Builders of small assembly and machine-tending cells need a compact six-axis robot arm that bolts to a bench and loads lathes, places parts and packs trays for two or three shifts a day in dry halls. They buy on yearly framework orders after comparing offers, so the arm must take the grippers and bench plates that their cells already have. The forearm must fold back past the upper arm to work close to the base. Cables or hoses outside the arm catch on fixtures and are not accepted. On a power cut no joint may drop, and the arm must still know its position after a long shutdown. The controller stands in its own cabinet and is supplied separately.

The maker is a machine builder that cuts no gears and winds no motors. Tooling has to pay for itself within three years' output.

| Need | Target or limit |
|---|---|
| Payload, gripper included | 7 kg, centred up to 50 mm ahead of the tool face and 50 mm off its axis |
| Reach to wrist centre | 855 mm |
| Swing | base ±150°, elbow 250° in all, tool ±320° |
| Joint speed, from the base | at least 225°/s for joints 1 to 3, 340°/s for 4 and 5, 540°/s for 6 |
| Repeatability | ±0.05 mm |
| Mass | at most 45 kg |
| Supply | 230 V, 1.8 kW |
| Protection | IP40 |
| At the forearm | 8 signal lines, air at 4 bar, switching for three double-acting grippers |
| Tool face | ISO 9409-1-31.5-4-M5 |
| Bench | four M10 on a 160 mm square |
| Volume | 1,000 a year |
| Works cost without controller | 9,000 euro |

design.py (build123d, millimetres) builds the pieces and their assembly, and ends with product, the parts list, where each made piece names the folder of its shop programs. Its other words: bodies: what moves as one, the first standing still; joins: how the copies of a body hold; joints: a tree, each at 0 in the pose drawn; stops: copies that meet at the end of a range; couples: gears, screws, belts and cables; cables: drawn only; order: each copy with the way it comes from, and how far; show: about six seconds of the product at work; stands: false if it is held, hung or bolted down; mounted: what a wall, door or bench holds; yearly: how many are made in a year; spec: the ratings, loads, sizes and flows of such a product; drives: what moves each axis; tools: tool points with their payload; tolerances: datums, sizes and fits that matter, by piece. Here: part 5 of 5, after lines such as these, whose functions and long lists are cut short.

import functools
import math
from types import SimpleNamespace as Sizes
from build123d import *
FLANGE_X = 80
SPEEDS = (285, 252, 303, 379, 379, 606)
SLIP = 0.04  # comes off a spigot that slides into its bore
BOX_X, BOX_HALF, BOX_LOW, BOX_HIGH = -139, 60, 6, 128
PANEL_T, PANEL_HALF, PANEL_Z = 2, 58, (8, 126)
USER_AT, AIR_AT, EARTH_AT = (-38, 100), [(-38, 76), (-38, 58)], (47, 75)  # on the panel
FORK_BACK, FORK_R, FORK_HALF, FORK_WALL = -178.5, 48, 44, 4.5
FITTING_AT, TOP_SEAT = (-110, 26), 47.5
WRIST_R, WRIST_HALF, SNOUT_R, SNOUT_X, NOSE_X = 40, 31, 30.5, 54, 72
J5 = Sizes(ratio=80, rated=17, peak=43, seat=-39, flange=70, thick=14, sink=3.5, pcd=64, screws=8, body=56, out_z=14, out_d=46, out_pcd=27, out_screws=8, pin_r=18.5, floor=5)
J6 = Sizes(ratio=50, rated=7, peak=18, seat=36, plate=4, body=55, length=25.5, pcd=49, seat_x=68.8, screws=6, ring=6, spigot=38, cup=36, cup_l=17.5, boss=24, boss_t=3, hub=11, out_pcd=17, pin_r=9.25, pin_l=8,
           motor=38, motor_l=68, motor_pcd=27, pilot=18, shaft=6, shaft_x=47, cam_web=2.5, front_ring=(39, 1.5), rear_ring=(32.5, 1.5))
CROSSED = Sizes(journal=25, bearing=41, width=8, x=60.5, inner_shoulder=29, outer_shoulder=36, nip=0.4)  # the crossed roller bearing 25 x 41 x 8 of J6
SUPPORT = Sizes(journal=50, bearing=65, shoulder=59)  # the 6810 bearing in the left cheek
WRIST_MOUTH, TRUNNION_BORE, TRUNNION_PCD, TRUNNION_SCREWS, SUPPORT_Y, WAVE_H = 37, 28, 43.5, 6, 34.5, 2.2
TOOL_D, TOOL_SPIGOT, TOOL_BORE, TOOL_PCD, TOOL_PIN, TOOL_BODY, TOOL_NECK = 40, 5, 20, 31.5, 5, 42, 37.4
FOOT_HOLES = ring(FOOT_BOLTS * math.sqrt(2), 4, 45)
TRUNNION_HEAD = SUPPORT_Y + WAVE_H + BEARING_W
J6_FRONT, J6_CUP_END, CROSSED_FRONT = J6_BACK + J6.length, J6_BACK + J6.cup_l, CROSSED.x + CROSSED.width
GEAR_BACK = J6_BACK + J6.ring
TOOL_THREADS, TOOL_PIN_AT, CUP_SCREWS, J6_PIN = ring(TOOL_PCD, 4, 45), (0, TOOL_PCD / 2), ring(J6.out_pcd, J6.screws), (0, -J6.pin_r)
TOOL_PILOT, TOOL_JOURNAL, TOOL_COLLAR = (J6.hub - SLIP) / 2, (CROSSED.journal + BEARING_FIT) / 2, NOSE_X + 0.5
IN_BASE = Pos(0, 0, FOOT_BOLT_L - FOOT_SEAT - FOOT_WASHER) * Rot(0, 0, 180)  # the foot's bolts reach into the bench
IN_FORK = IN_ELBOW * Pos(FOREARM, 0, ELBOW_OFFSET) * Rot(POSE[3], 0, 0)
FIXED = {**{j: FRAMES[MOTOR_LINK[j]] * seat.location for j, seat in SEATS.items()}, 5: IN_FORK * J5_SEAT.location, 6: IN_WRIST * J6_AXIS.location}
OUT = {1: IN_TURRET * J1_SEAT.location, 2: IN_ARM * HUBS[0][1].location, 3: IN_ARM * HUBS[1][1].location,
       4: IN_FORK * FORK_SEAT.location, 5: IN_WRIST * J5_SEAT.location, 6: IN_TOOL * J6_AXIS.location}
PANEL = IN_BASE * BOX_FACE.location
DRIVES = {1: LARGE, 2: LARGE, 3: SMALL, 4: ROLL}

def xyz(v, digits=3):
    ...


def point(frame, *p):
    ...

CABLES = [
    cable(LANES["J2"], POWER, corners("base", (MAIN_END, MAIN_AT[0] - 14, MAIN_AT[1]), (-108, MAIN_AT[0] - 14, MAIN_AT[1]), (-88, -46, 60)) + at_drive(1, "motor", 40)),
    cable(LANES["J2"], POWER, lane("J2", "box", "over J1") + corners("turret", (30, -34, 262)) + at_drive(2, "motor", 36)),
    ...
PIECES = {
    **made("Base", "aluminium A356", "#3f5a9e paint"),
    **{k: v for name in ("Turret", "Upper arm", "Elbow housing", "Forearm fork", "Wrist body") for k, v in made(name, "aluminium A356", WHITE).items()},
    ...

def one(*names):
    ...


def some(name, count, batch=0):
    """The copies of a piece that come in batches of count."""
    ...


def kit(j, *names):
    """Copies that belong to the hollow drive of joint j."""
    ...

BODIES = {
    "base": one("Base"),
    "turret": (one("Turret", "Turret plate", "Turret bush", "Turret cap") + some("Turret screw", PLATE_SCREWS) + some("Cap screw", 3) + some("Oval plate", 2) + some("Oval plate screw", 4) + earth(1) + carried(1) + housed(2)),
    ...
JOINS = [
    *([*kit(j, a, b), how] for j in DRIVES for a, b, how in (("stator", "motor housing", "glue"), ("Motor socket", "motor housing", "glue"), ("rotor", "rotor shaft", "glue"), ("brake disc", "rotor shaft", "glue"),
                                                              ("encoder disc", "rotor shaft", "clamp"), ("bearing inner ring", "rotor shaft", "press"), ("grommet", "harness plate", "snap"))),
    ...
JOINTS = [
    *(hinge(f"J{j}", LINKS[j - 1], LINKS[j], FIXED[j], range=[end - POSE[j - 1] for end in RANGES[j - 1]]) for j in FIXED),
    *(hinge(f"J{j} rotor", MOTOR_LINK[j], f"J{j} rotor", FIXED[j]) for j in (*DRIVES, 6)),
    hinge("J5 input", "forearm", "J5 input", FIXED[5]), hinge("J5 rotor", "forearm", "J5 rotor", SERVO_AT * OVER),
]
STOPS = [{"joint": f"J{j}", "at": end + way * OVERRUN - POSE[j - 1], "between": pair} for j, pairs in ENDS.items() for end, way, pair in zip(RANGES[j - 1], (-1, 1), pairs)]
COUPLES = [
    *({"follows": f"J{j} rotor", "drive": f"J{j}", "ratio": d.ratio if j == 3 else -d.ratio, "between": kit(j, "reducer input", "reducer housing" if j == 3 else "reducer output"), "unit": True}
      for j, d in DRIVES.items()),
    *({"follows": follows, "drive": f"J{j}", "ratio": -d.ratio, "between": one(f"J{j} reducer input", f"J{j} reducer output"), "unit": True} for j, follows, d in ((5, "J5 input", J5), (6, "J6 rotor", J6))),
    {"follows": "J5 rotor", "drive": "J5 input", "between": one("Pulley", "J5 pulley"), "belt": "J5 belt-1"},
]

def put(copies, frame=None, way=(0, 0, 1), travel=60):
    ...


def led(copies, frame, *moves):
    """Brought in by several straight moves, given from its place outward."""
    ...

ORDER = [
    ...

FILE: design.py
    *(led(some(name, 4)[k:k + 1], IN_BASE, (0, 0, 40), (x, y, 0)) for name in ("Foot washer", "Foot bolt") for k, (x, y) in enumerate(FOOT_HOLES)),
    put(one("Main plug"), PANEL, travel=40),
]


# ---- Sizes that are held closer than their process gives by itself

def held(datums, *features):
    return {"general": "ISO 2768-mK", "datums": [xyz(p) for p in datums], "features": [{"at": xyz(at), "size": size} for at, size in features]}


TOLERANCES = {
    "Tool flange": held([(CROSSED.inner_shoulder / 2 - 1, 0, CROSSED_FRONT), (TOOL_JOURNAL, 0, CROSSED_FRONT - 3)],
                        ((TOOL_D / 2, 0, FLANGE_X - 3), "h8"), ((TOOL_BORE / 2, 0, FLANGE_X - 3), "H7"), ((*TOOL_PIN_AT, FLANGE_X - 3), "H7")),
    "J6 gear housing": held([(J6.pcd / 2, 0, GEAR_BACK), (J6.spigot / 2, 0, GEAR_BACK + 1.5)], ((J6.spigot / 2, 0, GEAR_BACK + 1.5), "H7"), ((CROSSED.bearing / 2, 0, J6_FRONT - 2), "H7")),
    "Trunnion": held([(TRUNNION_BORE / 2 + 4, 0, WRIST_HALF), ((SUPPORT.journal - SLIP) / 2, 0, TRUNNION_HEAD - 3)], (((SUPPORT.journal - SLIP) / 2, 0, TRUNNION_HEAD - 3), "js7")),
    "Forearm fork": held([(0, J5.seat, J5.pcd / 2), (J5.body / 2, J5.seat + 3, 0)], ((J5.body / 2, J5.seat + 3, 0), "H7"), ((SUPPORT.bearing / 2, FORK_HALF - 4, 0), "H7")),
}

product = {
    "name": "Six-axis industrial robot arm, 7 kg payload",
    "yearly": 1000,
    "pieces": PIECES,
    "bodies": BODIES,
    "joins": JOINS,
    "joints": JOINTS,
    "stops": STOPS,
    "couples": COUPLES,
    "drives": [{"joint": f"J{j}", "by": by, "rated": d.rated, "peak": d.peak, "speed": speed, "brake": True} for j, (by, d), speed in zip(
        FIXED, [*((kit(j, "stator", "rotor"), d) for j, d in DRIVES.items()), (one("Servo stator", "Servo rotor"), J5), (one("J6 stator", "J6 rotor"), J6)], SPEEDS)],
    "tools": [{"on": "Tool flange-1", "at": xyz(point(OUT[6], 0, 0, FLANGE_X)), "payload_kg": 7}],
    # The controller's cabinet feeds motors, brakes and encoders through the main plug, and its two-channel stop circuit cuts the servo amplifiers and the brake outputs.
    #   200 V three-phase, one amplifier a motor: cables 1 to 6 to J1 to J6, each screened, with three phases, earth and a brake pair in thin-wall 600 V ETFE cores.
    #     J1 and J2 draw 4.3 A, and 13 A for a second, in 0.75 mm2; J3 2.6 A in 0.5 mm2; J4 1.4 A, J5 0.9 A and J6 0.6 A in 0.25 mm2.
    #   24 V, 2.5 A, one switched output a brake: the pairs in cables 1 to 6; cables 7 to 10 lead on from the motor sockets to the brakes of J1 to J4.
    #   5 V, 0.6 A, with the RS-485 pair of the encoders: cable 11 to the junction board, and the screened bus 12 to 17 from there through the encoders of J1 to J6; J4's hangs on J3's by the short stub 15.
    #   3.6 V, 0.3 mA, from the three cells while the controller is off: cable 18, with a loop for the door, to the junction board, where each cell has its resistor and diode, then the bus.
    #   24 V, 1 A, the controller's hand outputs and inputs, at the panel's socket: cable 19, of 0.14 mm2 ETFE cores, takes ten lines to the forearm's socket, and seven that go on as cable 20 to the valves.
    #   Earth, 1.25 mm2, through no plug but the main one: wire 23 to the panel and the base, and 24 to 28 on from tag to tag, to the turret, the upper arm, the elbow, the fork and the wrist body.
    #     Each motor has its own earth core too.
    # The lines are torsion cable, lie loose and greased in the tubes of J1 to J4, and are held on both sides of each joint; no plug takes their twist.
    #   J1: 525 mm from the base clip to the turret bush, with a slack turn over the bottom plate; the grommet between them only guides. That is 325 degrees a metre.
    #   J2, J3: from the drive's grommet to the clip in the upper arm, each with a slack bow under the covers. The clip is closed with both joints in the middle of their ranges.
    #   J4: 560 mm from J3's grommet, behind which bus and earth are laced in, to the fork's bush, with a slack turn in the hump; J4's grommet only guides. That is 340 degrees a metre.
    #   J5: the wrist's lines are laced into a flat band, which lies 20 to 260 degrees on the reel, at radius 24; its bow, of radius 28, rolls 26 mm each way.
    "cables": CABLES,
    "order": ORDER,
    "show": [{"move": dict(zip(("J1", "J2", "J3", "J4", "J5", "J6"), angles)), "seconds": seconds} for angles, seconds in (
        ((-55, 12, 5, -16, 42, -60), 1.1), ((-55, 34, 3, -16, 22, -60), 0.6), ((-55, 5, -5, -16, 59, -60), 0.6), ((20, -25, -30, 90, 50, 90), 1.1),
        ((115, 12, 5, -16, 42, 300), 1.2), ((115, 34, 3, -16, 22, 300), 0.6), ((0, 0, 0, 0, 0, 0), 1.3))],
    "stands": False,
    "mounted": ["Base-1", *some("Foot bolt", 4)],
    "tolerances": TOLERANCES,
    "spec": {"grams": 36000, "volts": 230, "watts": 1800, "ip": 40, "mates": [["Tool flange-1", "PCD 31.5"], ["Base-1", "holes 160"]],
             "flows": [{"of": "air", "bar": 4, "in": xyz(point(IN_BASE, BOX_X - PANEL_T - 8, *AIR_AT[1])), "out": xyz(point(IN_FORK, *FITTING_AT, TOP_SEAT + 8)), "bore": 2}]},  # through tube 22
}
